A consumer brand sells craft kits through gift and museum shops and has them made and packed under contract. It wants a hand-turned butterfly automaton: a butterfly on a stand that flaps its wings while a child turns a handle. Children from eight years build it themselves, often with a parent, then keep it on a shelf and play with it indoors. It should look like something made by hand, and the child should see how turning becomes flapping.

This is a cheap product, so cost weighs heavily in every choice. It must meet the usual toy safety rules (EN 71-1, ASTM F963) for this age. Small hands will turn the handle both ways, at any speed they can manage, and will sometimes hold a wing while doing so.

The maker is a general toy and craft-kit factory. It has moulding, sheet cutting, printing, sewing, woodworking and packing lines, and regular suppliers of tooling, hardware, wire goods, small motors, springs and turned parts.

| Need | Target or limit |
|---|---|
| Yearly volume | 20,000 kits |
| Wing travel | at least 35° |
| Difference between the two wings | at most 3° |
| Torque to flap | at most 0.02 N m at the handle |
| Turning speed | 30 to 120 rpm, either way |
| Push on the handle | 15 N without breaking the handle or its shaft |
| Room on the shelf, wings in any position | 210 wide, 160 deep, 160 mm high |
| Mass, built | at most 100 g |
| Openings into the drive | none admits a 5 mm rod |
| Building | no glue; one small screwdriver at most |

The designer's answer:

Sizes are in mm. X runs to the right, Y to the rear and Z up from the table under the middle of the stand.

**1. What the hand and the wings ask**

I estimate each wing at 7 g, with its weight about 43 from the hinge: 0.069 N × 43 = 3 mN m. That is small. The hard case is a child who pushes 15 N on the handle while a wing is held. With a handle radius of 12.5 that is 0.19 N m, and with a crank radius of 9 it puts 15 × 12.5 / 9 = 21 N into a rod when the crank stands square to it.

**2. Keeping two wings in step**

The simplest drive is one central crank with both rods on its pin. It fails the 3° limit. When the pin is 9 to one side, the rods lean differently and the wings stand about 16° apart. I use two equal gears turning opposite ways, each with its own crank pin, so the linkages are true mirrors.

The gears have 28 teeth of module 1 on centres 28 apart. Their bearings are holes cut in sheet, so I allow for centres 0.55 too far apart. The contact ratio then falls from 1.64 to 1.13. Module 0.5 at the same diameter would drop below 1 and turn in jerks. Backlash at those centres is about 0.6, which is 2.6° at the crank and under 1° at the wing.

**3. Getting 35° from the linkage**

The wing pin is 30.2 from the hinge, so a 9 crank gives roughly 2 × asin(9 / 30.2) = 35°. The exact geometry gives 35.5°, from 10° below level to 25.5° above. The rods are 71 between holes; 1 more would lift the whole stroke by about 2°. The angle between rod and wing lever stays between 61° and 96°, so the linkage never nears a dead point at the wing.

**4. Sheet for everything flat**

The frame, body, wings and rods are 2.5 plywood, laser-cut and left bare. It looks hand-made and needs no tooling. A 3 sheet would add about 12 g of timber, which in birch would pass the mass limit.

Sheet thickness varies by up to 0.15 either way. Each batch is measured and the cutting follows it.

Glue is ruled out, so tabs press into mortises whose ends bow inward. The tab crushes only the crest of each bow, by 0.1. Straight ends would have to be crushed over the full thickness, too hard for a child's thumbs.

A closed front would hide the gears, so the front panel has a window of 62 by 36 before them. Its clear sheet, 1 thick, lies on the outside and overlaps the panel by at least 3.5, so a push presses it home. At 30 N it bows by about 3; to slip through it would have to bow by about 10. Four headed pins with rings behind the panel hold it without glue.

**5. Axles that do not wobble**

An axle running only in the rear panel has 2.5 of length and 0.2 of play. It could tilt 4.6°, and the gear's rim would move 1.2, twice the 0.6 between gear and rod. A second sheet, the doubler, stands 3.5 in front of the panel on two tabbed ribs. Over 8.5 the same play moves the rim by 0.35.

A steel axle pressed into the gear was the alternative. At a radius of 1, 0.19 N m needs 190 N of friction, and a child would need a hammer. Each gear is therefore moulded in acetal with its own axle, ending in two flats 4.4 apart. Plywood gears lose too: their teeth would be 1.5 thick and partly cross-grained.

The handwheel fits the flats and stops on the axle's end, so the screw cannot clamp the bearing. On the second axle two plywood collars take the wheel's place, and the screw's head stops on the axle's end. The ribs are cut narrower for thick sheet and wider for thin, which keeps 0.45 to 0.75 of end play on both axles.

With 15 N at the knob's far end, the flatted section sees 11.5 MPa of torsion and 17 MPa of bending, about 26 MPa together. Acetal yields near 65.

**6. Threading a post between the cranks**

The butterfly stands on a flat post, edge to the rear. The rod eyes come within 2 of the centre plane, so the post can only be thin there: 2.5 by 15. Its rear edge would stand 0.35 from the gear teeth, and end play takes 0.3 of that, so it is cut back by 4. The rods' lower eyes narrow to 6, which keeps them 1 clear of the other gear's teeth.

**7. Hinging thin wings**

Each wing turns on a 2 mm steel shaft held by two bulkheads between the body plates. Two forked arms carry the wing with the axis in its middle plane, so one wing shape serves both sides when turned over. The lug for the rod sits between the arms.

**8. What each process asks**

- Laser-cut plywood: flat outlines, with 0.4 radii to lead tabs in. Wing grain runs along the span.
- Laser-cut clear PETG: the window's sheet, flat, with rounded corners.
- Moulded acetal gears and handwheel: two-plate tools, 0.5° of draft on flats, socket and spindle. The gear's gate sits in a recess, so its stub stays below the face that the rod passes.
- Moulded TPE rings: bore 1.8, stretched onto 2.0 pins.
- Eight headed pins in C10C steel; two C45 hinge shafts, cut and chamfered. All are nickel-plated.
- Bought: two 2 × 5 and three 2.3 × 7 tapping screws, two nylon washers and a nylon sleeve as the knob.

There are no cables, motors or cells.

**9. Building it**

1. Press the post into the floor and screw it from below.
2. Press ribs and doubler onto the rear panel.
3. Give each gear its pin, washer, rod and ring. Push both axles in with the pins mirrored.
4. Fit the collars, the knob and the handwheel.
5. Pin the clear sheet to the front panel. Join rear panel and floor, then sides and front. Lower the lid over post and rods.
6. Press on the lower body plate, screw it down and stand the bulkheads in it.
7. Fit arms and lugs to the wings, then the shafts and their rings. Pin the rods.
8. Add head plate, upper body plate and antennae.

For service, rings pull off and tabs press apart. The upper body plate has a 4 hole for the screwdriver.

**10. Check against the brief**

The model that follows still lacks one change asked for below, rods that give way, and it cannot be released until it has them.

- Volume: suited; laser programs and three small moulds. Cost is not yet worked out.
- Wing travel: 35.5° on nominal sizes, only 0.5° to spare, so to be tested on cut pieces. At 120 rpm a wing needs about 1 mN m to turn back at the top (7 g × 50² × 60 rad/s²). Its weight gives 3, so the rod stays pressed and the pins' play does not eat the stroke.
- Wings in step: under 1° from the gears. Play in the pins and scatter of the cut holes add to that, so to be tested.
- Turning speed: nothing in the drive depends on direction; 30 to 120 rpm, and the fastest a child can turn, are to be tested.
- Torque: weight asks 2 × 3 × 9 / 30 = 1.8 mN m. With friction I expect 3 to 5 against 20. To be tested.
- 15 N on the handle: met, with 26 MPa in the axle and 15 × 10.3 / 13 = 12 MPa at the root of the knob's spindle, against 65.
- Room: met, about 188 wide, 140 deep and 145 high against 210, 160 and 160. The antennae set the front and the raised wingtips the height.
- Mass: estimated at 83 g, about 92 in birch. To be weighed.
- Openings: met as modelled. The rod slots are 4.5 wide and the handwheel's holes 4, too small for a 5 rod, and the clear sheet covers the window. Whether the window's sheet stays in when pushed, and on when its edge is pulled, is to be tested.
- Building: met, no glue and one screwdriver. Whether an eight-year-old can press every tab home is to be tested.
- Seeing how turning becomes flapping: met. The rods and wings show their work, and the window shows the gears and their crank pins. It adds a clear sheet, four pins, four rings and some cost.
- Toy safety: missed as long as a hinge arm can crack and splinter when the handle is pushed hard with a wing held. The rest is to be tested, including pinching at the wing roots.

Weak spots I do not accept:

- A hard push on the handle while a forewing's tip is held puts about 7 N on that tip and 25 N on the rear hinge arm. That bends the fork's jaw at about 56 MPa, more than I trust plywood with. Near the ends of the stroke the crank multiplies the force further, until something gives. The arm may crack, though it is cheap to replace, and leave splinters near a child's hand. Each rod must therefore give way, pushed or pulled, before an arm cracks, without breaking itself, and then return to its length. The force at which it does so, and the spring that gives it, have to be worked out and tested; this adds cost, and any give in normal flapping would eat into the 0.5° of spare travel.
- Dry tabs hold an estimated 11 to 22 N each, and the same push puts 21 N into the rod, so a forced lug or bulkhead may pull out. It pushes back in, but this stays open: the rods must also give way below what the weakest tab holds, or the tabs must hold more.

Weak spots I accept:

- Released, the wings sink to the bottom of their stroke.
- Pins and axles run in bare plywood, so wear is to be tested.

design.py (build123d, millimetres) builds the pieces and their assembly, and ends with product, the parts list, where each made piece names the folder of its shop programs. Its other words: bodies: what moves as one, the first standing still; joins: how the copies of a body hold; joints: a tree, each at 0 in the pose drawn; holds_by: the pair that keeps a setting, or hand, or load; loops: pins that close a linkage; couples: gears, screws, belts and cables; order: each copy with the way it comes from, and how far; show: about six seconds of the product at work; posed: set so for the photo, and falls to its stop; yearly: how many are made in a year; spec: the ratings, loads, sizes and flows of such a product.

FILE: design.py
"""Hand-turned plywood butterfly: two meshed crank gears flap the wings through two rods."""

from math import acos, atan2, cos, degrees, hypot, pi, radians, sin, tan

from build123d import *


# Sheet and its joints
NOMINAL_PLY = 2.5  # model maker's basswood plywood; the moulds are cut for this thickness
PLY_OVER = 0  # set to each batch as measured, -0.15 to 0.15; only the plywood pieces follow it
PLY = NOMINAL_PLY + PLY_OVER
TAB_GRIP = 0.2  # the tab crushes the crest of each bowed mortise end by half of this
MORTISE_BOW = 0.35
TAB_LEAD = 0.4  # radius that leads a tab into its mortise
SLIP = 0.3  # play of the post in the lid
RUNNING_HOLE = 2.2
PIN_SEAT = 2.1  # a pin slips in by hand; its head and its ring keep it there
END_PLAY = 0.3  # on each side of what turns

# Box
BOX_WIDTH = 100
BOX_DEPTH = 52
BOX_HEIGHT = 65
WALL_HEIGHT = BOX_HEIGHT - PLY
INNER_WIDTH = BOX_WIDTH - 2 * PLY
INNER_DEPTH = BOX_DEPTH - 2 * PLY
FOOT_HEIGHT = 5
FRONT_ARCH = (68, 60)  # between the feet: at the table, at the top
SIDE_ARCH = (25, 11)
CORNER_TAB = 10
CORNER_TAB_Z = (20.5, 46.5)
LID_TAB = 10
FLOOR_TAB = 6.5
FLOOR_TAB_PITCH = 81.5
FLOOR_TOP = FOOT_HEIGHT + PLY
ROD_SLOT = (34, 4.5)
ROD_SLOT_X = 25

# Window in the front panel: its clear sheet lies on the outside, so that a push presses it home
WINDOW = (62, 36)
WINDOW_Z = 38
WINDOW_SHEET = (76, 43, 1)
WINDOW_CORNER = 3
WINDOW_PIN_PITCH = (69, 36)

# Post
POST_WIDTH = 15
POST_Y = 4.5
POST_TOP = 95
POST_TAB = 7
SLIT_WIDTH = 1.4
SLIT_DEPTH = 5.5
POST_RELIEF = (24, 16)  # the rods' eyes pass here: length at the edge, at the bottom
POST_RELIEF_DEPTH = 4

# Body
HEAD_Y = -27
HEAD_WIDTH = 20
THORAX_Y, THORAX_WIDTH, THORAX_LENGTH = 2, 19, 66  # widths of thorax and tail
TAIL_Y, TAIL_WIDTH, TAIL_LENGTH = 35, 14, 25
WAIST_RADIUS = 0.5
BODY_GAP = 16
BODY_TAB = 5
DRIVER_HOLE = 4  # above the post's screw
BULKHEAD_WIDTH = 10.5
BULKHEAD_PITCH = 33
BULKHEAD_Y = (POST_Y - BULKHEAD_PITCH / 2, POST_Y + BULKHEAD_PITCH / 2)
EAR_RADIUS = 3.4
HINGE_X = 4.3
HINGE_Z = POST_TOP + PLY + BODY_GAP / 2

# Antennae
ANTENNA_X = 4
ANTENNA_LEAN = 32
ANTENNA_RADIUS = 52
ANTENNA_SWEEP = 74
ANTENNA_WIDTH = 4
ANTENNA_TIP = 8.5
ANTENNA_SHOULDER = (2.5, 10)
ANTENNA_BLEND = 2
ANTENNA_TIP_BLEND = 1
ANTENNA_TAB = 5

# Wings: x runs outward from the hinge, y to the rear
WING_ROOT = 4.5
WING_DROP = PLY / 2  # the hinge axis lies in the wing's middle plane
WING_NICK = 0.4  # radius between two scallops
WING_EDGE = [
    [(WING_ROOT, -10), (7, -16), (13, -23), (25, -32.5), (40, -42), (55, -49), (70, -54), (79, -55.5), (85.5, -54), (89.5, -47), (87, -37), (81, -28)],
    [(81, -28), (80, -22), (76, -16)],
    [(76, -16), (74, -9.5), (67.5, -6)],
    [(67.5, -6), (65, -1), (59, 3), (48, 4.5)],
    [(48, 4.5), (56, 8.5), (63, 15), (67, 23), (64, 30)],
    [(64, 30), (64, 37), (58, 41)],
    [(58, 41), (55.5, 48), (49, 51)],
    [(49, 51), (45, 56), (39, 57.5), (32, 56)],
    [(32, 56), (27, 56.5), (24, 54)],
    [(24, 54), (18, 42), (11, 30), (WING_ROOT, 23)],  # inner edge of the hind lobe
]
WING_WINDOWS = [  # corners: x, y, radius
    [(23, -22, 0.3), (55, -38, 150), (78.5, -47, 1.2), (77, -50.5, 1.8), (53, -41.5, 120)],
    [(19.5, -10.5, 2.8), (52, -24.5, 200), (78, -34, 8), (82, -46, 3), (48, -31, 200), (17, -16, 2.8)],
    [(18.5, 1, 2), (48, -11, 200), (73, -20, 4), (73.5, -28, 2.5), (46, -18, 200), (16.5, -3.5, 2)],
    [(26, 1, 0.3), (46, 1.5, 45), (59, -2.5, 8), (63, -9.5, 8), (71, -15, 0.5), (54, -9.5, 100)],
    [(42.5, 10.5, 0.8), (52, 13.5, 40), (60, 17.5, 1), (58.5, 20, 1), (50, 16, 40), (41.5, 12.5, 0.8)],
    [(43, 15.5, 1), (53, 20, 40), (62, 23.5, 1), (61, 28, 1), (50, 23, 30), (42, 18, 1)],
    [(51.5, 26, 0.6), (61.5, 30.5, 1), (59.5, 34.5, 1), (50.5, 28, 0.6)],
    [(48.5, 29.5, 1), (57.5, 35.5, 1.5), (53.5, 41, 1.5), (47, 33, 2)],
    [(45.5, 34.5, 1), (51, 46, 1), (48, 48, 1), (43.5, 37, 1.5)],
    [(31, 11.5, 1.2), (47, 28, 1.5), (43.5, 31.5, 1.5), (28.5, 14, 1.2)],
    [(24.5, 15, 1), (38, 31, 40), (45, 49.5, 1), (37.5, 52.5, 1), (31, 33, 60), (22, 16.5, 1)],
    [(17.5, 18, 1), (27, 34, 60), (32, 50, 0.6), (30, 50.5, 0.6), (22, 37, 60), (15.5, 20, 1)],
]
ARM_EYE_RADIUS = 4
ARM_LENGTH = 16.5
FORK_ROOT = WING_ROOT + PLY  # arm and wing are halved into each other, and meet here
FORK_GRIP = 0.1  # the jaws' tips stand this much closer than the wing is thick
ARM_Y = (BULKHEAD_Y[0] + PLY + END_PLAY, BULKHEAD_Y[1] - PLY - END_PLAY)
LUG_X = 29.5
LUG_WIDTH = 11
LUG_DEPTH = 9
LUG_PIN_DROP = 5  # below the wing's underside
LUG_TAB = 6

# Rods
ROD_LENGTH = 71
ROD_WIDTH = 8
ROD_EYE, ROD_TAPER = 6, 12  # the lower end narrows, to pass the other gear's teeth
ROD_Y = 10.5
LUG_Y = ROD_Y - PLY - END_PLAY

# Bought: washer-head tapping screws 2 x 5 and 2.3 x 7, nylon washer M2, nylon spacer M5 x 10
SCREW = (2, 5)
SCREW_PITCH = 0.8
SCREW_POINT = (0.6, 1)
SCREW_FLANGE = (4.5, 0.4)
SCREW_HEAD = (3.4, 1.2)
SCREW_RECESS = (2, 0.5, 0.8)
HUB_SCREW = (2.3, 7)
HUB_SCREW_FLANGE = (7, 0.6)
HUB_SCREW_HEAD = (4, 1.8)
HUB_SCREW_PILOT = 1.8
HUB_SCREW_HOLE = 2.5
WASHER = (2.2, 5, 0.3)
KNOB = (5.3, 10, 10)  # bore, outside, length
KNOB_EDGE = 0.5

# Axle bearings: one in the rear panel, one in a doubler that two tabbed ribs locate in front of it
DOUBLER = (60, 20)
DOUBLER_CORNER = 5
RIB_PITCH = 48
RIB_HEIGHT = 16
RIB_TAB = 8
NOMINAL_RIB = 3.5  # between its shoulders
RIB_WIDTH = NOMINAL_RIB - 3 * PLY_OVER  # keeps the end play: the input axle holds two sheets, the second four
FRONT_BEARING, REAR_BEARING = 6.5, 6
BEARING_PLAY = 0.2
BEARING_FRONT = INNER_DEPTH / 2 - RIB_WIDTH - PLY
BEARING_BACK = BOX_DEPTH / 2

# Gears, each moulded with its axle; the teeth are deep enough to stay in mesh with all the play of cut bearings
MODULE = 1
TEETH = 28
PRESSURE_ANGLE = 20
BACKLASH = 0.2
GEAR_X = MODULE * TEETH / 2
GEAR_Z = 35
GEAR_FACE = 3
GEAR_Y = ROD_Y + NOMINAL_PLY / 2 + END_PLAY + WASHER[2]  # front face
CRANK_RADIUS = 9
GEAR_HOLES = 4
HUB = 9
HUB_BLEND = 0.5
JOURNAL_BLEND = 0.2
AXLE_CORE = (2.8, 10)  # diameter and depth
GATE_RECESS = (12, 0.8)  # thins the hub, and lets the sprue be clipped just below the face that the rod passes
GATE, GATE_RADIUS, GATE_STUB = 2.8, 3.4, 0.75
SPRUE_DRAFT = 1.5
DRIVE_FLATS = 4.4  # across the two flats at the axle's end
DRIVE_LENGTH = 2 * NOMINAL_PLY  # of these flats in the handwheel or the two collars
DRIVE_PLAY = 0.15
FLAT_BLEND = 0.3
AXLE_SHOULDER = BEARING_BACK - 2 * NOMINAL_PLY - NOMINAL_RIB - END_PLAY
AXLE_END = BEARING_BACK + END_PLAY + DRIVE_LENGTH
COLLAR = 11
LEAD_IN = 0.3
DRAFT = 1
FIT_DRAFT = 0.5

# Handwheel
WHEEL_DIAMETER = 32
WHEEL_LENGTH = 6.5
WHEEL_RIM = 5
WHEEL_WEB = 2
WHEEL_WALL = 1.3
WHEEL_EDGE = 0.5
WHEEL_HOLE, WHEEL_HOLE_RADIUS, WHEEL_HOLE_PLACES = 4, 9.5, 6  # too small for a finger
HANDLE_RADIUS = 12.5
HANDLE_BOSS = 5.5
SPINDLE = (KNOB[0] - BEARING_PLAY, KNOB[2] + 2 * END_PLAY)  # the knob turns on it
WHEEL_Y = AXLE_END - DRIVE_LENGTH  # the socket's floor stops on the axle's end, which sets the end play

# Pins, shafts and rings
PIN = 2
PIN_HEAD = (4, 1.2)
PIN_HEAD_EDGE = 0.5
PIN_NECK = 0.1
PIN_CHAMFER = 0.3
SHORT_PIN = 13
SHAFT_LENGTH = 50
RING = (5.2, 4)
RING_BORE = 1.8  # the soft ring stretches onto the pin

CRANK_ANGLE = 47
CRANK_X = GEAR_X + CRANK_RADIUS * cos(radians(CRANK_ANGLE))
CRANK_Z = GEAR_Z + CRANK_RADIUS * sin(radians(CRANK_ANGLE))
LEVER = hypot(LUG_X, WING_DROP + LUG_PIN_DROP)
LEVER_DIP = atan2(WING_DROP + LUG_PIN_DROP, LUG_X)


def lever_angle(x, z, reach):
    """Direction from the hinge to the wing pin, when that pin is `reach` away from the point x, z."""
    span = hypot(x - HINGE_X, z - HINGE_Z)
    return atan2(z - HINGE_Z, x - HINGE_X) + acos((span**2 + LEVER**2 - reach**2) / (2 * span * LEVER))


LEVER_ANGLE = lever_angle(CRANK_X, CRANK_Z, ROD_LENGTH)
WING_ANGLE = degrees(LEVER_ANGLE + LEVER_DIP)
WING_PIN_X = HINGE_X + LEVER * cos(LEVER_ANGLE)
WING_PIN_Z = HINGE_Z + LEVER * sin(LEVER_ANGLE)
ROD_ANGLE = degrees(atan2(WING_PIN_Z - CRANK_Z, WING_PIN_X - CRANK_X))
WING_STROKE = [degrees(lever_angle(GEAR_X, GEAR_Z, ROD_LENGTH + way * CRANK_RADIUS) - LEVER_ANGLE) for way in (-1, 1)]

ON_BASE = (Align.CENTER, Align.MIN)
UPRIGHT = (Align.CENTER, Align.CENTER, Align.MIN)


def mortise(tab):
    """The opening for a tab that lies along x. Its ends bow inward, and the tab crushes them."""
    tight = (tab - TAB_GRIP) / 2
    wide = tight + MORTISE_BOW
    with BuildSketch(mode=Mode.PRIVATE) as opening:
        with BuildLine():
            for end in (1, -1):
                ThreePointArc((end * wide, -PLY / 2), (end * tight, 0), (end * wide, PLY / 2))
                Line((-wide, end * PLY / 2), (wide, end * PLY / 2))
        make_face()
    return opening.sketch


def arch(widths, height):
    """A cut-out with sloping ends, standing on the x axis."""
    low, high = widths
    with BuildSketch(mode=Mode.PRIVATE) as cut_out:
        Polygon((-low / 2, 0), (low / 2, 0), (high / 2, height), (-high / 2, height), align=None)
    return cut_out.sketch


def flatted(play):
    """The opening that fits an axle's end: the rear journal with its two flats."""
    diameter = REAR_BEARING - BEARING_PLAY + play
    with BuildSketch(mode=Mode.PRIVATE) as section:
        Circle(diameter / 2)
        Rectangle(2 * diameter, DRIVE_FLATS + play, mode=Mode.INTERSECT)
    return section.sketch


def bearing_cuts(bearing):
    """Two axle holes and the mortises of the ribs, which keep doubler and rear panel in line."""
    with BuildSketch(mode=Mode.PRIVATE) as cuts:
        with GridLocations(2 * GEAR_X, 0, 2, 1):
            Circle(bearing / 2)
        with GridLocations(RIB_PITCH, 0, 2, 1):
            add(mortise(RIB_TAB), rotation=90)
    return cuts.sketch


def circles(builder, radius):
    """The round edges of that radius."""
    return builder.edges().filter_by(GeomType.CIRCLE).filter_by(lambda edge: abs(edge.radius - radius) < 0.001)


def long_wall():
    """What the front and rear panels have in common."""
    with BuildSketch(mode=Mode.PRIVATE) as wall:
        Rectangle(BOX_WIDTH, WALL_HEIGHT, align=ON_BASE)
        add(arch(FRONT_ARCH, FOOT_HEIGHT), mode=Mode.SUBTRACT)
        with Locations([(0, z) for z in CORNER_TAB_Z]), GridLocations(BOX_WIDTH - PLY, 0, 2, 1):
            add(mortise(CORNER_TAB), rotation=90, mode=Mode.SUBTRACT)
        with Locations((0, FOOT_HEIGHT + PLY / 2)), GridLocations(FLOOR_TAB_PITCH, 0, 2, 1):
            add(mortise(FLOOR_TAB), mode=Mode.SUBTRACT)
    return wall.sketch


def body_outline():
    """Head, thorax and tail, with the mortises for the head plate and the bulkheads."""
    with BuildSketch(mode=Mode.PRIVATE) as body:
        with Locations((0, HEAD_Y)):
            Circle(HEAD_WIDTH / 2)
        with Locations((0, THORAX_Y)):
            Ellipse(THORAX_WIDTH / 2, THORAX_LENGTH / 2)
        with Locations((0, TAIL_Y)):
            Ellipse(TAIL_WIDTH / 2, TAIL_LENGTH / 2)
        fillet([v for v in body.vertices() if min(abs(v.Y - y) for y in (HEAD_Y, THORAX_Y, TAIL_Y)) > 1], WAIST_RADIUS)
        with Locations([(0, y) for y in (HEAD_Y, *BULKHEAD_Y)]):
            add(mortise(BODY_TAB), mode=Mode.SUBTRACT)
    return body.sketch


def make_front_panel():
    with BuildPart() as panel:
        with BuildSketch():
            add(long_wall())
            with Locations((0, WINDOW_Z)):
                RectangleRounded(*WINDOW, WINDOW_CORNER, mode=Mode.SUBTRACT)
            with Locations((0, WINDOW_Z)), GridLocations(*WINDOW_PIN_PITCH, 2, 2):
                Circle(PIN_SEAT / 2, mode=Mode.SUBTRACT)
        extrude(amount=PLY)
    return panel.part


def make_window():
    width, height, thickness = WINDOW_SHEET
    with BuildPart() as window:
        with BuildSketch():
            RectangleRounded(width, height, WINDOW_CORNER)
            with GridLocations(*WINDOW_PIN_PITCH, 2, 2):
                Circle(RUNNING_HOLE / 2, mode=Mode.SUBTRACT)
        extrude(amount=thickness)
    return window.part


def make_rear_panel():
    with BuildPart() as panel:
        with BuildSketch():
            add(long_wall())
            with Locations((0, GEAR_Z)):
                add(bearing_cuts(REAR_BEARING), mode=Mode.SUBTRACT)
        extrude(amount=PLY)
    return panel.part


def make_side_panel():
    with BuildPart() as panel:
        with BuildSketch():
            Rectangle(INNER_DEPTH, WALL_HEIGHT, align=ON_BASE)
            with Locations((0, WALL_HEIGHT)):
                RectangleRounded(LID_TAB, 2 * PLY, TAB_LEAD)
            with Locations([(0, z) for z in CORNER_TAB_Z]):
                RectangleRounded(BOX_DEPTH, CORNER_TAB, TAB_LEAD)
            add(arch(SIDE_ARCH, FOOT_HEIGHT), mode=Mode.SUBTRACT)
        extrude(amount=PLY)
    return panel.part


def make_floor():
    with BuildPart() as floor:
        with BuildSketch():
            Rectangle(INNER_WIDTH, INNER_DEPTH)
            with GridLocations(FLOOR_TAB_PITCH, 0, 2, 1):
                RectangleRounded(FLOOR_TAB, BOX_DEPTH, TAB_LEAD)
            with Locations((0, POST_Y)):  # takes the post's foot
                add(mortise(POST_TAB), rotation=90, mode=Mode.SUBTRACT)
        extrude(amount=PLY)
    return floor.part


def make_lid():
    with BuildPart() as lid:
        with BuildSketch():
            Rectangle(BOX_WIDTH, BOX_DEPTH)
            with GridLocations(BOX_WIDTH - PLY, 0, 2, 1):
                add(mortise(LID_TAB), rotation=90, mode=Mode.SUBTRACT)
            with Locations((0, POST_Y)):
                Rectangle(PLY + SLIP, POST_WIDTH + SLIP, mode=Mode.SUBTRACT)
            with Locations((-ROD_SLOT_X, ROD_Y), (ROD_SLOT_X, ROD_Y)):
                Rectangle(*ROD_SLOT, mode=Mode.SUBTRACT)
        extrude(amount=PLY)
    return lid.part


def make_doubler():
    # Carries both axles close behind the gears and sets their centre distance
    with BuildPart() as doubler:
        with BuildSketch():
            RectangleRounded(*DOUBLER, DOUBLER_CORNER)
            add(bearing_cuts(FRONT_BEARING), mode=Mode.SUBTRACT)
        extrude(amount=PLY)
    return doubler.part


def make_doubler_rib():
    # One tab in the rear panel, one in the doubler
    with BuildPart() as rib:
        with BuildSketch():
            Rectangle(RIB_WIDTH, RIB_HEIGHT)
            RectangleRounded(RIB_WIDTH + 2 * PLY, RIB_TAB, TAB_LEAD)
        extrude(amount=PLY)
    return rib.part


def make_axle_collar():
    # Two of them take the handwheel's place on the second axle
    with BuildPart() as collar:
        with BuildSketch():
            Circle(COLLAR / 2)
            add(flatted(BEARING_PLAY), mode=Mode.SUBTRACT)
        extrude(amount=PLY)
    return collar.part


def make_post():
    with BuildPart() as post:
        with BuildSketch():
            with Locations((0, FLOOR_TOP)):
                Rectangle(POST_WIDTH, POST_TOP - FLOOR_TOP, align=ON_BASE)
            with Locations((0, FLOOR_TOP), (0, POST_TOP)):
                RectangleRounded(POST_TAB, 2 * PLY, TAB_LEAD)
            # The screw bites into the slit and spreads the top tab in its mortise
            with Locations((0, POST_TOP + PLY - SLIT_DEPTH)):
                Rectangle(SLIT_WIDTH, SLIT_DEPTH, align=ON_BASE, mode=Mode.SUBTRACT)
            with Locations((0, FOOT_HEIGHT)):  # a second screw holds the foot in the floor
                Rectangle(SLIT_WIDTH, SLIT_DEPTH, align=ON_BASE, mode=Mode.SUBTRACT)
            with Locations(Location((POST_WIDTH / 2, GEAR_Z), 90)):
                add(arch(POST_RELIEF, POST_RELIEF_DEPTH), mode=Mode.SUBTRACT)
        extrude(amount=PLY)
    return post.part


def make_lower_body_plate():
    with BuildPart() as plate:
        with BuildSketch():
            add(body_outline())
            with Locations((0, POST_Y)):
                add(mortise(POST_TAB), rotation=90, mode=Mode.SUBTRACT)
        extrude(amount=PLY)
    return plate.part


def make_upper_body_plate():
    with BuildPart() as plate:
        with BuildSketch():
            add(body_outline())
            with Locations((0, POST_Y)):
                Circle(DRIVER_HOLE / 2, mode=Mode.SUBTRACT)
        extrude(amount=PLY)
    return plate.part


def make_head_plate():
    with BuildPart() as plate:
        with BuildSketch():
            Rectangle(HEAD_WIDTH, BODY_GAP)
            RectangleRounded(BODY_TAB, BODY_GAP + 2 * PLY, TAB_LEAD)
            with Locations([Location((side * ANTENNA_X, 0), 90 - side * ANTENNA_LEAN) for side in (1, -1)]):
                add(mortise(ANTENNA_TAB), mode=Mode.SUBTRACT)
        extrude(amount=PLY)
    return plate.part


def make_bulkhead():
    with BuildPart() as bulkhead:
        with BuildSketch():
            Rectangle(BULKHEAD_WIDTH, BODY_GAP)
            RectangleRounded(BODY_TAB, BODY_GAP + 2 * PLY, TAB_LEAD)
            with GridLocations(2 * HINGE_X, 0, 2, 1):
                Circle(EAR_RADIUS)
                Circle(RUNNING_HOLE / 2, mode=Mode.SUBTRACT)
        extrude(amount=PLY)
    return bulkhead.part


def make_antenna():
    with BuildPart() as antenna:
        with BuildSketch() as outline:
            with BuildLine(mode=Mode.PRIVATE):
                stalk = CenterArc((0, ANTENNA_RADIUS), ANTENNA_RADIUS, -90, ANTENNA_SWEEP)
            SlotArc(stalk, ANTENNA_WIDTH)
            with Locations(stalk @ 1):
                Circle(ANTENNA_TIP / 2)
            fillet([v for v in outline.vertices() if (Vector(v) - stalk @ 1).length < ANTENNA_TIP and v.Y < (stalk @ 1).Y - ANTENNA_WIDTH / 2], ANTENNA_TIP_BLEND)
            Rectangle(*ANTENNA_SHOULDER, align=(Align.MIN, Align.CENTER))
            RectangleRounded(2 * PLY, ANTENNA_TAB, TAB_LEAD)
            fillet([v for v in outline.vertices() if abs(v.X - ANTENNA_SHOULDER[0]) < 0.01 and abs(v.Y) < ANTENNA_WIDTH], ANTENNA_BLEND)
        extrude(amount=PLY)
    return antenna.part


def make_wing():
    # One shape for both sides: the left wing is the right one turned over
    with BuildPart() as wing:
        with BuildSketch() as outline:
            with BuildLine():
                for scallop in WING_EDGE:
                    Spline(scallop)
                Line(WING_EDGE[-1][-1], WING_EDGE[0][0])
            make_face()
            fillet(outline.vertices(), WING_NICK)
            for corners in WING_WINDOWS:
                with BuildLine():
                    FilletPolyline([(x, y) for x, y, _ in corners], radius=[r for _, _, r in corners], close=True)
                make_face(mode=Mode.SUBTRACT)
            with Locations([(FORK_ROOT - PLY / 2, y) for y in ARM_Y]):  # notches that grip the arms' faces
                add(mortise(PLY), rotation=90, mode=Mode.SUBTRACT)
            with Locations((LUG_X, LUG_Y)):
                add(mortise(LUG_TAB), mode=Mode.SUBTRACT)
        extrude(amount=PLY, dir=(0, 0, 1))
    return wing.part


def make_hinge_arm():
    # A fork: one jaw lies on the wing and one under it
    mouth = PLY - FORK_GRIP
    with BuildPart() as arm:
        with BuildSketch() as outline:
            Circle(ARM_EYE_RADIUS)
            Rectangle(ARM_LENGTH, 2 * ARM_EYE_RADIUS, align=(Align.MIN, Align.CENTER))
            Polygon((FORK_ROOT, -PLY / 2), (ARM_LENGTH, -mouth / 2), (ARM_LENGTH, mouth / 2), (FORK_ROOT, PLY / 2), align=None, mode=Mode.SUBTRACT)
            fillet(outline.vertices().group_by(Axis.X)[-1].filter_by_position(Axis.Y, -PLY, PLY), TAB_LEAD)
            Circle(RUNNING_HOLE / 2, mode=Mode.SUBTRACT)
        extrude(amount=PLY)
    return arm.part


def make_rod_lug():
    # The origin is the pin's hole
    with BuildPart() as lug:
        with BuildSketch():
            with Locations((0, LUG_PIN_DROP - LUG_DEPTH + LUG_WIDTH / 2)):
                Circle(LUG_WIDTH / 2)
                Rectangle(LUG_WIDTH, LUG_DEPTH, align=ON_BASE)
            split(bisect_by=Plane.XZ.offset(-LUG_PIN_DROP))
            with Locations((0, LUG_PIN_DROP)):
                RectangleRounded(LUG_TAB, 2 * PLY, TAB_LEAD)
            Circle(PIN_SEAT / 2, mode=Mode.SUBTRACT)
        extrude(amount=PLY)
    return lug.part


def make_rod():
    # The origin is the crank pin's hole
    with BuildPart() as rod:
        with BuildSketch():
            Circle(ROD_EYE / 2)
            edge = [(0, ROD_EYE / 2), (ROD_TAPER, ROD_WIDTH / 2), (ROD_LENGTH, ROD_WIDTH / 2)]
            Polygon(*[(x, -y) for x, y in edge], *edge[::-1], align=None)
            with Locations((ROD_LENGTH, 0)):
                Circle(ROD_WIDTH / 2)
            with Locations((0, 0), (ROD_LENGTH, 0)):
                Circle(RUNNING_HOLE / 2, mode=Mode.SUBTRACT)
        extrude(amount=PLY)
    return rod.part


def gear_outline():
    """Involute teeth. They stand a quarter pitch off the x axis, so that two equal gears mesh with their pins mirrored."""
    pitch_radius = MODULE * TEETH / 2
    base_radius = pitch_radius * cos(radians(PRESSURE_ANGLE))
    root_radius, tip_radius = pitch_radius - 1.25 * MODULE, pitch_radius + MODULE
    radii = (base_radius, (base_radius + pitch_radius) / 2, pitch_radius, (pitch_radius + tip_radius) / 2, tip_radius)
    step = 2 * pi / TEETH

    def involute(radius):
        return tan(acos(base_radius / radius)) - acos(base_radius / radius)

    def point(radius, tooth, aside=0):
        turn = (tooth + 0.25) * step + aside
        return radius * cos(turn), radius * sin(turn)

    def flank(tooth, side):
        half = step / 4 - BACKLASH / 4 / pitch_radius + involute(pitch_radius)
        return [point(r, tooth, side * (half - involute(r))) for r in radii]

    with BuildSketch(mode=Mode.PRIVATE) as outline:
        with BuildLine():
            for tooth in range(TEETH):
                rising, falling = flank(tooth, -1), flank(tooth, 1)
                Spline(rising)
                Line(rising[-1], falling[-1])
                Spline(falling[::-1])
                ThreePointArc(falling[0], point(root_radius, tooth + 0.5), flank(tooth + 1, -1)[0])
        make_face()
    return outline.sketch


def make_crank_gear():
    # Flat face at z = 0, hub and axle behind it; any of the four holes takes the crank pin
    front, rear = (FRONT_BEARING - BEARING_PLAY) / 2, (REAR_BEARING - BEARING_PLAY) / 2
    shoulder, back, end = AXLE_SHOULDER - GEAR_Y, BEARING_BACK - GEAR_Y, AXLE_END - GEAR_Y
    journal, pilot, lean = NOMINAL_PLY + END_PLAY, HUB_SCREW_PILOT / 2, tan(radians(FIT_DRAFT))
    (recess, sunk), (core, cored) = GATE_RECESS, AXLE_CORE
    with BuildPart() as gear:
        extrude(gear_outline(), GEAR_FACE, dir=(0, 0, 1))
        with BuildSketch(Plane.XZ) as axle:
            Polygon((0, GEAR_FACE), (HUB / 2, GEAR_FACE), (HUB / 2, shoulder), (front, shoulder), (front, shoulder + journal),
                    (rear, back - journal), (rear, back), (rear - (end - back) * lean, end), (0, end), align=None)
            fillet(axle.vertices().filter_by_position(Axis.Y, shoulder - 0.01, shoulder + 0.01), JOURNAL_BLEND)
        revolve(axis=Axis.Z)
        fillet(circles(gear, HUB / 2).sort_by(Axis.Z)[0], HUB_BLEND)
        with BuildSketch(Plane.YZ) as flats:
            Polygon((DRIVE_FLATS / 2, back), (front, back), (front, end), (DRIVE_FLATS / 2 - (end - back) * lean, end), align=None)
            fillet(flats.vertices().group_by(Axis.Y)[0].sort_by(Axis.X)[0], FLAT_BLEND)
            mirror(about=Plane.YZ)
        extrude(amount=front, both=True, mode=Mode.SUBTRACT)
        chamfer(gear.edges().group_by(Axis.Z)[-1], LEAD_IN)
        with BuildSketch(Plane.XZ) as hollow:
            Polygon((0, 0), (recess / 2, 0), (recess / 2 - sunk / 2, sunk), (core / 2, sunk), (core / 2 - cored * lean, cored),
                    (pilot - (end - cored) * lean, cored + LEAD_IN), (pilot, end - LEAD_IN), (pilot + LEAD_IN, end), (0, end), align=None)
            fillet(hollow.vertices().filter_by_position(Axis.Y, sunk - 0.01, sunk + 0.01), JOURNAL_BLEND)
        revolve(axis=Axis.Z, mode=Mode.SUBTRACT)
        with BuildSketch(Plane.XY.offset(sunk)), Locations((GATE_RADIUS, 0)):
            Circle(GATE / 2)
        extrude(amount=-GATE_STUB, taper=SPRUE_DRAFT)
        fillet(circles(gear, GATE / 2), JOURNAL_BLEND)
        with PolarLocations(CRANK_RADIUS, GEAR_HOLES):
            Hole(PIN_SEAT / 2)
        chamfer(circles(gear, PIN_SEAT / 2).group_by(Axis.Z)[-1], LEAD_IN)
    return gear.part


def make_handwheel():
    # Hub face at z = 0, toward the box; the flat face and the knob's spindle look to the rear
    rim, web, lean = WHEEL_DIAMETER / 2, WHEEL_LENGTH - WHEEL_WEB, tan(radians(DRAFT))
    lip, taper = WHEEL_LENGTH - WHEEL_RIM, SPINDLE[1] * tan(radians(FIT_DRAFT))
    with BuildPart() as wheel:
        with BuildSketch(Plane.XZ) as section:
            Polygon((0, 0), (HUB / 2 - web * lean, 0), (HUB / 2, web), (rim - WHEEL_WALL - (web - lip) * lean, web), (rim - WHEEL_WALL, lip),
                    (rim - WHEEL_RIM * lean, lip), (rim, WHEEL_LENGTH - WHEEL_EDGE), (rim - WHEEL_EDGE, WHEEL_LENGTH), (0, WHEEL_LENGTH), align=None)
            fillet(section.vertices().filter_by_position(Axis.Y, lip - 0.01, web + 0.01), WHEEL_EDGE)
        revolve(axis=Axis.Z)
        with BuildSketch(Plane.XY.offset(web)), Locations((HANDLE_RADIUS, 0)):
            Circle(HANDLE_BOSS / 2)
        extrude(amount=lip - web, taper=DRAFT)
        with Locations((HANDLE_RADIUS, 0, WHEEL_LENGTH)):
            Cone(SPINDLE[0] / 2, SPINDLE[0] / 2 - taper, SPINDLE[1], align=UPRIGHT)
        fillet(circles(wheel, SPINDLE[0] / 2), LEAD_IN)
        extrude(flatted(DRIVE_PLAY), DRIVE_LENGTH, dir=(0, 0, 1), taper=FIT_DRAFT, mode=Mode.SUBTRACT)
        chamfer(wheel.faces().sort_by(Axis.Z)[0].inner_wires()[0].edges(), LEAD_IN)
        Hole(HUB_SCREW_HOLE / 2)
        # The handle takes the place of the first lightening hole
        with Locations(PolarLocations(WHEEL_HOLE_RADIUS, WHEEL_HOLE_PLACES).local_locations[1:]):
            Hole(WHEEL_HOLE / 2)
        with Locations((HANDLE_RADIUS, 0, WHEEL_LENGTH)):
            Hole(HUB_SCREW_PILOT / 2 - taper)
            Cone(HUB_SCREW_PILOT / 2 - taper, HUB_SCREW_PILOT / 2, SPINDLE[1], align=UPRIGHT, mode=Mode.SUBTRACT)
        chamfer(circles(wheel, HUB_SCREW_PILOT / 2).sort_by(Axis.Z)[-1], LEAD_IN)
    return wheel.part


def make_retaining_ring():
    diameter, length = RING
    end = diameter / 2 - length / 2 * tan(radians(DRAFT))
    with BuildPart() as ring:
        with BuildSketch(Plane.XZ) as section:
            Polygon((RING_BORE / 2, 0), (end, 0), (diameter / 2, length / 2), (end, length), (RING_BORE / 2, length), align=None)
            chamfer(section.vertices().group_by(Axis.X)[0], LEAD_IN)
            fillet(section.vertices().filter_by_position(Axis.X, end - 0.01, end + 0.01), LEAD_IN)
        revolve(axis=Axis.Z)
    return ring.part


def make_short_pin():
    # The head stands on z = 0, and the plain shank points down
    with BuildPart() as pin:
        Cylinder(PIN_HEAD[0] / 2, PIN_HEAD[1], align=UPRIGHT)
        fillet(pin.edges().sort_by(Axis.Z)[-1], PIN_HEAD_EDGE)
        with Locations((0, 0, -SHORT_PIN)):
            Cylinder(PIN / 2, SHORT_PIN, align=UPRIGHT)
        chamfer(pin.edges().sort_by(Axis.Z)[0], PIN_CHAMFER)
        fillet(pin.edges().filter_by(GeomType.CIRCLE).filter_by_position(Axis.Z, -0.01, 0.01).sort_by(SortBy.RADIUS)[0], PIN_NECK)
    return pin.part


def make_hinge_shaft():
    with BuildPart() as shaft:
        Cylinder(PIN / 2, SHAFT_LENGTH)
        chamfer(shaft.edges().filter_by(GeomType.CIRCLE), PIN_CHAMFER)
    return shaft.part


def washer_head_screw(size, flange_size, head_size):
    (diameter, length), (flange, brim), (head, height) = size, flange_size, head_size
    (tip, point), (span, slot, depth) = SCREW_POINT, SCREW_RECESS
    with BuildPart() as screw:
        with BuildSketch(Plane.XZ) as section:
            Polygon((0, -length), (tip / 2, -length), (diameter / 2, point - length), (diameter / 2, 0), (flange / 2, 0), (flange / 2, brim),
                    (head / 2, brim), (head / 2, height), (0, height), align=None)
            fillet(section.vertices().group_by(Axis.Y)[-1].sort_by(Axis.X)[-1], height / 2)
        revolve(axis=Axis.Z)
        with Locations((0, 0, height - depth)):
            Box(span, slot, depth, align=UPRIGHT, mode=Mode.SUBTRACT)
            Box(slot, span, depth, align=UPRIGHT, mode=Mode.SUBTRACT)
    return screw.part


def make_screw():
    return washer_head_screw(SCREW, SCREW_FLANGE, SCREW_HEAD)


def make_hub_screw():
    return washer_head_screw(HUB_SCREW, HUB_SCREW_FLANGE, HUB_SCREW_HEAD)


def make_knob():
    bore, outside, length = KNOB
    with BuildPart() as knob:
        Cylinder(outside / 2, length, align=UPRIGHT)
        fillet(circles(knob, outside / 2), KNOB_EDGE)
        Hole(bore / 2)
        chamfer(circles(knob, bore / 2), LEAD_IN)
    return knob.part


def make_washer():
    bore, outside, thickness = WASHER
    with BuildPart() as washer:
        Cylinder(outside / 2, thickness, align=UPRIGHT)
        Hole(bore / 2)
    return washer.part


def facing(y, z=0, x=0, angle=0, side=1):
    """Place of a plywood piece that faces the front, with its middle plane at y. On the left (side -1) it is turned over."""
    return Pos(side * x, y, z) * Rot(90, 90 - 90 * side, angle) * Pos(0, 0, -PLY / 2)


def edge_on(x, y=0, z=0):
    """Place of a plywood piece that stands edge-on to the front, with its middle plane at x."""
    return Pos(x - PLY / 2, y, z) * Rot(90, 90, 0)


def forward(x, y, z):
    """Place of a round piece whose z axis points to the front."""
    return Pos(x, y, z) * Rot(90, 0, 0)


def rearward(x, y, z, angle=0):
    """Place of a round piece whose z axis points to the rear; the angle is as seen from the front."""
    return Pos(x, y, z) * Rot(-90, 0, -angle)


def wing_place(side):
    return Pos(side * HINGE_X, 0, HINGE_Z) * Rot(0, -side * WING_ANGLE, 0) * Rot(0, 90 - 90 * side, 0) * Pos(0, 0, -WING_DROP)


def antenna_place(side):
    return Pos(side * ANTENNA_X, HEAD_Y - PLY / 2, HINGE_Z) * Rot(0, side * ANTENNA_LEAN, 0) * Rot(90, -90, 0) * Pos(0, 0, -PLY / 2)


SIDES = (1, -1)  # right, left
WINDOW_PINS = [(side * WINDOW_PIN_PITCH[0] / 2, WINDOW_Z + end * WINDOW_PIN_PITCH[1] / 2) for side in (1, -1) for end in (1, -1)]
WALL_Y = (BOX_DEPTH - PLY) / 2
ROD_FRONT, ROD_BACK = ROD_Y - PLY / 2, ROD_Y + PLY / 2
HANDLE_X = GEAR_X + HANDLE_RADIUS * cos(radians(CRANK_ANGLE))
HANDLE_Z = GEAR_Z + HANDLE_RADIUS * sin(radians(CRANK_ANGLE))
WHEEL_BACK = WHEEL_Y + WHEEL_LENGTH

if __name__ == "__main__":
    side_panel, rib, bulkhead, antenna = make_side_panel(), make_doubler_rib(), make_bulkhead(), make_antenna()
    wing, arm, lug, rod, gear = make_wing(), make_hinge_arm(), make_rod_lug(), make_rod(), make_crank_gear()
    short_pin, shaft, collar = make_short_pin(), make_hinge_shaft(), make_axle_collar()
    ring, washer, screw, hub_screw = make_retaining_ring(), make_washer(), make_screw(), make_hub_screw()
    assembly = Compound(children=[
        Pos(0, 0, FOOT_HEIGHT) * make_floor(),  # Floor-1
        facing(-WALL_Y) * make_front_panel(),  # Front panel-1
        forward(0, -BOX_DEPTH / 2, WINDOW_Z) * make_window(),  # Window-1
        facing(WALL_Y) * make_rear_panel(),  # Rear panel-1
        *[edge_on(side * (BOX_WIDTH - PLY) / 2) * side_panel for side in SIDES],  # Side panel
        Pos(0, 0, WALL_HEIGHT) * make_lid(),  # Lid-1
        facing(BEARING_FRONT + PLY / 2, GEAR_Z) * make_doubler(),  # Doubler-1
        *[edge_on(side * RIB_PITCH / 2, (INNER_DEPTH - RIB_WIDTH) / 2, GEAR_Z) * rib for side in SIDES],  # Doubler rib
        edge_on(0, POST_Y) * make_post(),  # Post-1
        Pos(0, 0, POST_TOP) * make_lower_body_plate(),  # Lower body plate-1
        Pos(0, 0, POST_TOP + PLY + BODY_GAP) * make_upper_body_plate(),  # Upper body plate-1
        facing(HEAD_Y, HINGE_Z) * make_head_plate(),  # Head plate-1
        *[facing(y, HINGE_Z) * bulkhead for y in BULKHEAD_Y],  # Bulkhead
        *[antenna_place(side) * antenna for side in SIDES],  # Antenna
        *[wing_place(side) * wing for side in SIDES],  # Wing
        *[facing(y, HINGE_Z, HINGE_X, WING_ANGLE, side) * arm for side in SIDES for y in ARM_Y],  # Hinge arm
        *[facing(LUG_Y, WING_PIN_Z, WING_PIN_X, WING_ANGLE, side) * lug for side in SIDES],  # Rod lug
        *[facing(ROD_Y, CRANK_Z, CRANK_X, ROD_ANGLE, side) * rod for side in SIDES],  # Rod
        rearward(GEAR_X, GEAR_Y, GEAR_Z, CRANK_ANGLE) * gear,  # Crank gear-1
        rearward(-GEAR_X, GEAR_Y, GEAR_Z, 180 - CRANK_ANGLE) * gear,  # Crank gear-2
        rearward(GEAR_X, WHEEL_Y, GEAR_Z, CRANK_ANGLE) * make_handwheel(),  # Handwheel-1
        rearward(HANDLE_X, WHEEL_BACK + END_PLAY, HANDLE_Z) * make_knob(),  # Knob-1
        *[rearward(-GEAR_X, y, GEAR_Z, 180 - CRANK_ANGLE) * collar for y in (AXLE_END - 2 * PLY, AXLE_END - PLY)],  # Axle collar
        *[rearward(side * CRANK_X, GEAR_Y + GEAR_FACE, CRANK_Z) * short_pin for side in SIDES],  # Short pin
        *[forward(side * WING_PIN_X, LUG_Y - PLY / 2, WING_PIN_Z) * short_pin for side in SIDES],  # Short pin
        *[forward(x, -BOX_DEPTH / 2 - WINDOW_SHEET[2], z) * short_pin for x, z in WINDOW_PINS],  # Short pin
        *[forward(side * HINGE_X, POST_Y, HINGE_Z) * shaft for side in SIDES],  # Hinge shaft
        *[forward(side * CRANK_X, ROD_FRONT - END_PLAY, CRANK_Z) * ring for side in SIDES],  # Retaining ring
        *[rearward(side * WING_PIN_X, ROD_BACK + END_PLAY, WING_PIN_Z) * ring for side in SIDES],  # Retaining ring
        *[forward(side * HINGE_X, BULKHEAD_Y[0] - PLY / 2, HINGE_Z) * ring for side in SIDES],  # Retaining ring
        *[rearward(side * HINGE_X, BULKHEAD_Y[1] + PLY / 2, HINGE_Z) * ring for side in SIDES],  # Retaining ring
        *[rearward(x, -INNER_DEPTH / 2, z) * ring for x, z in WINDOW_PINS],  # Retaining ring
        *[forward(side * CRANK_X, GEAR_Y, CRANK_Z) * washer for side in SIDES],  # Washer
        Pos(0, POST_Y, POST_TOP + PLY) * screw,  # Screw-1
        Pos(0, POST_Y, FOOT_HEIGHT) * Rot(180, 0, 0) * screw,  # Screw-2
        rearward(GEAR_X, WHEEL_BACK, GEAR_Z) * hub_screw,  # Hub screw-1
        rearward(-GEAR_X, AXLE_END, GEAR_Z) * hub_screw,  # Hub screw-2
        rearward(HANDLE_X, WHEEL_BACK + SPINDLE[1], HANDLE_Z) * hub_screw,  # Hub screw-3
    ])

PLYWOOD_PIECES = ["Floor", "Front panel", "Rear panel", "Side panel", "Lid", "Doubler", "Doubler rib", "Axle collar", "Post", "Lower body plate",
                  "Upper body plate", "Head plate", "Bulkhead", "Antenna", "Wing", "Hinge arm", "Rod lug", "Rod"]
RIGHT, LEFT, FRONT, REAR, ABOVE, BELOW = [1, 0, 0], [-1, 0, 0], [0, -1, 0], [0, 1, 0], [0, 0, 1], [0, 0, -1]


def outward(side, angle):
    """The direction that rises by `angle` toward the right (1) or the left (-1)."""
    return [side * cos(radians(angle)), 0, sin(radians(angle))]


product = {
    "name": "Plywood flapping butterfly automaton",
    "yearly": 20000,
    "pieces": {
        **{name: {"folder": name.lower().replace(" ", "_"), "material": "plywood", "finish": "maple"} for name in PLYWOOD_PIECES},
        "Window": {"folder": "window", "material": "PETG", "finish": "clear plastic"},
        "Crank gear": {"folder": "crank_gear", "material": "acetal (POM)", "finish": "white plastic"},
        "Handwheel": {"folder": "handwheel", "material": "acetal (POM)", "finish": "black plastic"},
        "Retaining ring": {"folder": "retaining_ring", "material": "TPE", "finish": "#f06a14 plastic"},
        "Short pin": {"folder": "short_pin", "material": "cold-heading steel C10C", "finish": "nickel"},
        "Hinge shaft": {"folder": "hinge_shaft", "material": "steel C45", "finish": "nickel"},
        "Screw": {"bought": "washer-head tapping screw 2 x 5", "material": "steel", "finish": "nickel",
                  "threads": [{"male": True, "d": SCREW[0], "pitch": -SCREW_PITCH, "from": [0, 0, 0], "to": [0, 0, -SCREW[1]]}]},
        "Hub screw": {"bought": "washer-head tapping screw 2.3 x 7", "material": "steel", "finish": "nickel",
                      "threads": [{"male": True, "d": HUB_SCREW[0], "pitch": -SCREW_PITCH, "from": [0, 0, 0], "to": [0, 0, -HUB_SCREW[1]]}]},
        "Washer": {"bought": "NYLON M2"},
        "Knob": {"bought": "nylon spacer sleeve 10 x 5.3 x 10", "material": "PA6", "finish": "black plastic"},
    },
    # The pins, hinge shafts and washers are captive but free to turn; they count with the piece that carries them
    "bodies": {
        "frame": ["Floor-1"],
        "right crank": ["Crank gear-1", "Short pin-1", "Washer-1", "Retaining ring-1", "Handwheel-1", "Hub screw-1", "Hub screw-3"],
        "left crank": ["Crank gear-2", "Short pin-2", "Washer-2", "Retaining ring-2", "Axle collar-1", "Axle collar-2", "Hub screw-2"],
        "knob": ["Knob-1"],
        "right rod": ["Rod-1"],
        "left rod": ["Rod-2"],
        "right wing": ["Wing-1", "Hinge arm-1", "Hinge arm-2", "Rod lug-1", "Short pin-3", "Retaining ring-3"],
        "left wing": ["Wing-2", "Hinge arm-3", "Hinge arm-4", "Rod lug-2", "Short pin-4", "Retaining ring-4"],
    },
    # The sides' tabs lie in open notches, which press on two opposite edges only
    "joins": [[one, other, "press"] for one, others in {
        "Floor-1": ["Front panel-1", "Rear panel-1", "Post-1"],
        "Side panel-1": ["Front panel-1", "Rear panel-1", "Lid-1"],
        "Side panel-2": ["Front panel-1", "Rear panel-1", "Lid-1"],
        "Lower body plate-1": ["Post-1", "Bulkhead-1", "Bulkhead-2", "Head plate-1"],
        "Upper body plate-1": ["Bulkhead-1", "Bulkhead-2", "Head plate-1"],
        "Head plate-1": ["Antenna-1", "Antenna-2"],
        "Wing-1": ["Hinge arm-1", "Hinge arm-2", "Rod lug-1"],
        "Wing-2": ["Hinge arm-3", "Hinge arm-4", "Rod lug-2"],
        "Doubler rib-1": ["Rear panel-1", "Doubler-1"],
        "Doubler rib-2": ["Rear panel-1", "Doubler-1"],
        "Short pin-1": ["Retaining ring-1"],
        "Short pin-2": ["Retaining ring-2"],
        "Short pin-3": ["Retaining ring-3"],
        "Short pin-4": ["Retaining ring-4"],
        "Short pin-5": ["Retaining ring-9"],
        "Short pin-6": ["Retaining ring-10"],
        "Short pin-7": ["Retaining ring-11"],
        "Short pin-8": ["Retaining ring-12"],
        "Hinge shaft-1": ["Retaining ring-5", "Retaining ring-7"],
        "Hinge shaft-2": ["Retaining ring-6", "Retaining ring-8"],
    }.items() for other in others],
    "joints": [
        # Nothing holds the wheel but the hand: let go, the wings sink to the bottom of their stroke
        {"name": "handwheel", "type": "hinge", "on": "frame", "moves": "right crank", "at": [GEAR_X, WALL_Y, GEAR_Z], "axis": FRONT, "holds_by": "hand", "posed": True},
        {"name": "knob", "type": "hinge", "on": "right crank", "moves": "knob", "at": [HANDLE_X, WHEEL_BACK + SPINDLE[1] / 2, HANDLE_Z], "axis": FRONT},
        {"name": "second gear", "type": "hinge", "on": "frame", "moves": "left crank", "at": [-GEAR_X, WALL_Y, GEAR_Z], "axis": FRONT},
        {"name": "right crank pin", "type": "hinge", "on": "right crank", "moves": "right rod", "at": [CRANK_X, ROD_Y, CRANK_Z], "axis": FRONT},
        {"name": "left crank pin", "type": "hinge", "on": "left crank", "moves": "left rod", "at": [-CRANK_X, ROD_Y, CRANK_Z], "axis": REAR},
        # The cranks set the wings' stroke, 10 below level to 25 above; there are no stops
        {"name": "right wing hinge", "type": "hinge", "on": "frame", "moves": "right wing", "at": [HINGE_X, POST_Y, HINGE_Z], "axis": FRONT, "range": WING_STROKE},
        {"name": "left wing hinge", "type": "hinge", "on": "frame", "moves": "left wing", "at": [-HINGE_X, POST_Y, HINGE_Z], "axis": REAR, "range": WING_STROKE},
    ],
    "loops": [
        {"between": ["right rod", "right wing"], "at": [WING_PIN_X, ROD_Y, WING_PIN_Z], "axis": FRONT},
        {"between": ["left rod", "left wing"], "at": [-WING_PIN_X, ROD_Y, WING_PIN_Z], "axis": REAR},
    ],
    "couples": [{"follows": "second gear", "drive": "handwheel", "ratio": -1, "between": ["Crank gear-2", "Crank gear-1"]}],
    "order": [
        {"put": ["Floor-1"]},
        {"put": ["Post-1"], "from": ABOVE, "travel": 10},
        {"put": ["Screw-2"], "from": BELOW, "travel": 10},
        {"group": "gear wall", "steps": [
            {"put": ["Rear panel-1"]},
            {"put": ["Doubler rib-1", "Doubler rib-2"], "from": FRONT, "travel": 10},
            {"put": ["Doubler-1"], "from": FRONT, "travel": 10},
            {"group": "right gear", "steps": [
                {"put": ["Crank gear-1"]},
                {"put": ["Short pin-1"], "from": REAR, "travel": 30},
                {"put": ["Washer-1"], "from": FRONT, "travel": 15},
                {"put": ["Rod-1"], "from": FRONT, "travel": 15},
                {"put": ["Retaining ring-1"], "from": FRONT, "travel": 15},
            ]},
            {"put": ["@right gear"], "from": FRONT, "travel": 20},
            {"group": "left gear", "steps": [
                {"put": ["Crank gear-2"]},
                {"put": ["Short pin-2"], "from": REAR, "travel": 30},
                {"put": ["Washer-2"], "from": FRONT, "travel": 15},
                {"put": ["Rod-2"], "from": FRONT, "travel": 15},
                {"put": ["Retaining ring-2"], "from": FRONT, "travel": 15},
            ]},
            {"put": ["@left gear"], "from": FRONT, "travel": 35},  # meshed with the two crank pins mirrored
            {"put": ["Axle collar-1"], "from": REAR, "travel": 10},
            {"put": ["Axle collar-2"], "from": REAR, "travel": 10},
            {"put": ["Hub screw-2"], "from": REAR, "travel": 15},
            {"group": "wheel", "steps": [
                {"put": ["Handwheel-1"]},
                {"put": ["Knob-1"], "from": REAR, "travel": 15},
                {"put": ["Hub screw-3"], "from": REAR, "travel": 15},
            ]},
            {"put": ["@wheel"], "from": REAR, "travel": 15},
            {"put": ["Hub screw-1"], "from": REAR, "travel": 25},
        ]},
        {"put": ["@gear wall"], "from": REAR, "travel": 30},
        {"put": ["Side panel-1"], "from": RIGHT, "travel": 10},
        {"put": ["Side panel-2"], "from": LEFT, "travel": 10},
        {"group": "window wall", "steps": [
            {"put": ["Front panel-1"]},
            {"put": ["Window-1"], "from": FRONT, "travel": 10},
            {"put": ["Short pin-5", "Short pin-6", "Short pin-7", "Short pin-8"], "from": FRONT, "travel": 20},
            {"put": ["Retaining ring-9", "Retaining ring-10", "Retaining ring-11", "Retaining ring-12"], "from": REAR, "travel": 15},
        ]},
        {"put": ["@window wall"], "from": FRONT, "travel": 10},
        {"put": ["Lid-1"], "from": ABOVE, "travel": 60},
        {"put": ["Lower body plate-1"], "from": ABOVE, "travel": 25},
        {"put": ["Screw-1"], "from": ABOVE, "travel": 25},
        {"put": ["Bulkhead-1", "Bulkhead-2"], "from": ABOVE, "travel": 25},
        {"group": "right wing", "steps": [
            {"put": ["Wing-1"]},
            {"put": ["Hinge arm-1", "Hinge arm-2"], "from": outward(1, WING_ANGLE + 180), "travel": 15},
            {"put": ["Rod lug-1"], "from": outward(1, WING_ANGLE - 90), "travel": 12},
        ]},
        {"put": ["@right wing"], "from": outward(1, WING_ANGLE + 90), "travel": 30},
        {"group": "left wing", "steps": [
            {"put": ["Wing-2"]},
            {"put": ["Hinge arm-3", "Hinge arm-4"], "from": outward(-1, WING_ANGLE + 180), "travel": 15},
            {"put": ["Rod lug-2"], "from": outward(-1, WING_ANGLE - 90), "travel": 12},
        ]},
        {"put": ["@left wing"], "from": outward(-1, WING_ANGLE), "travel": 45},
        {"put": ["Hinge shaft-1", "Hinge shaft-2"], "from": REAR, "travel": 80},
        {"put": ["Retaining ring-5", "Retaining ring-6"], "from": FRONT, "travel": 30},
        {"put": ["Retaining ring-7", "Retaining ring-8"], "from": REAR, "travel": 40},
        {"put": ["Short pin-3", "Short pin-4"], "from": FRONT, "travel": 60},
        {"put": ["Retaining ring-3", "Retaining ring-4"], "from": REAR, "travel": 50},
        {"put": ["Head plate-1"], "from": ABOVE, "travel": 25},
        {"put": ["Upper body plate-1"], "from": ABOVE, "travel": 35},
        {"put": ["Antenna-1", "Antenna-2"], "from": FRONT, "travel": 35},
    ],
    "show": [{"move": {"handwheel": 1440, "knob": -1440}, "seconds": 6, "steady": True}],
    "spec": {
        "grams": 83,
        "work": [{"drive": "handwheel", "by": "finger", "out": "right wing hinge", "travel": 35}],
        "loads": [{"joint": "handwheel", "newton_metres": 0.02}],  # the most that flapping takes; axles and handle are sized for 15 N on the handle
    },
}
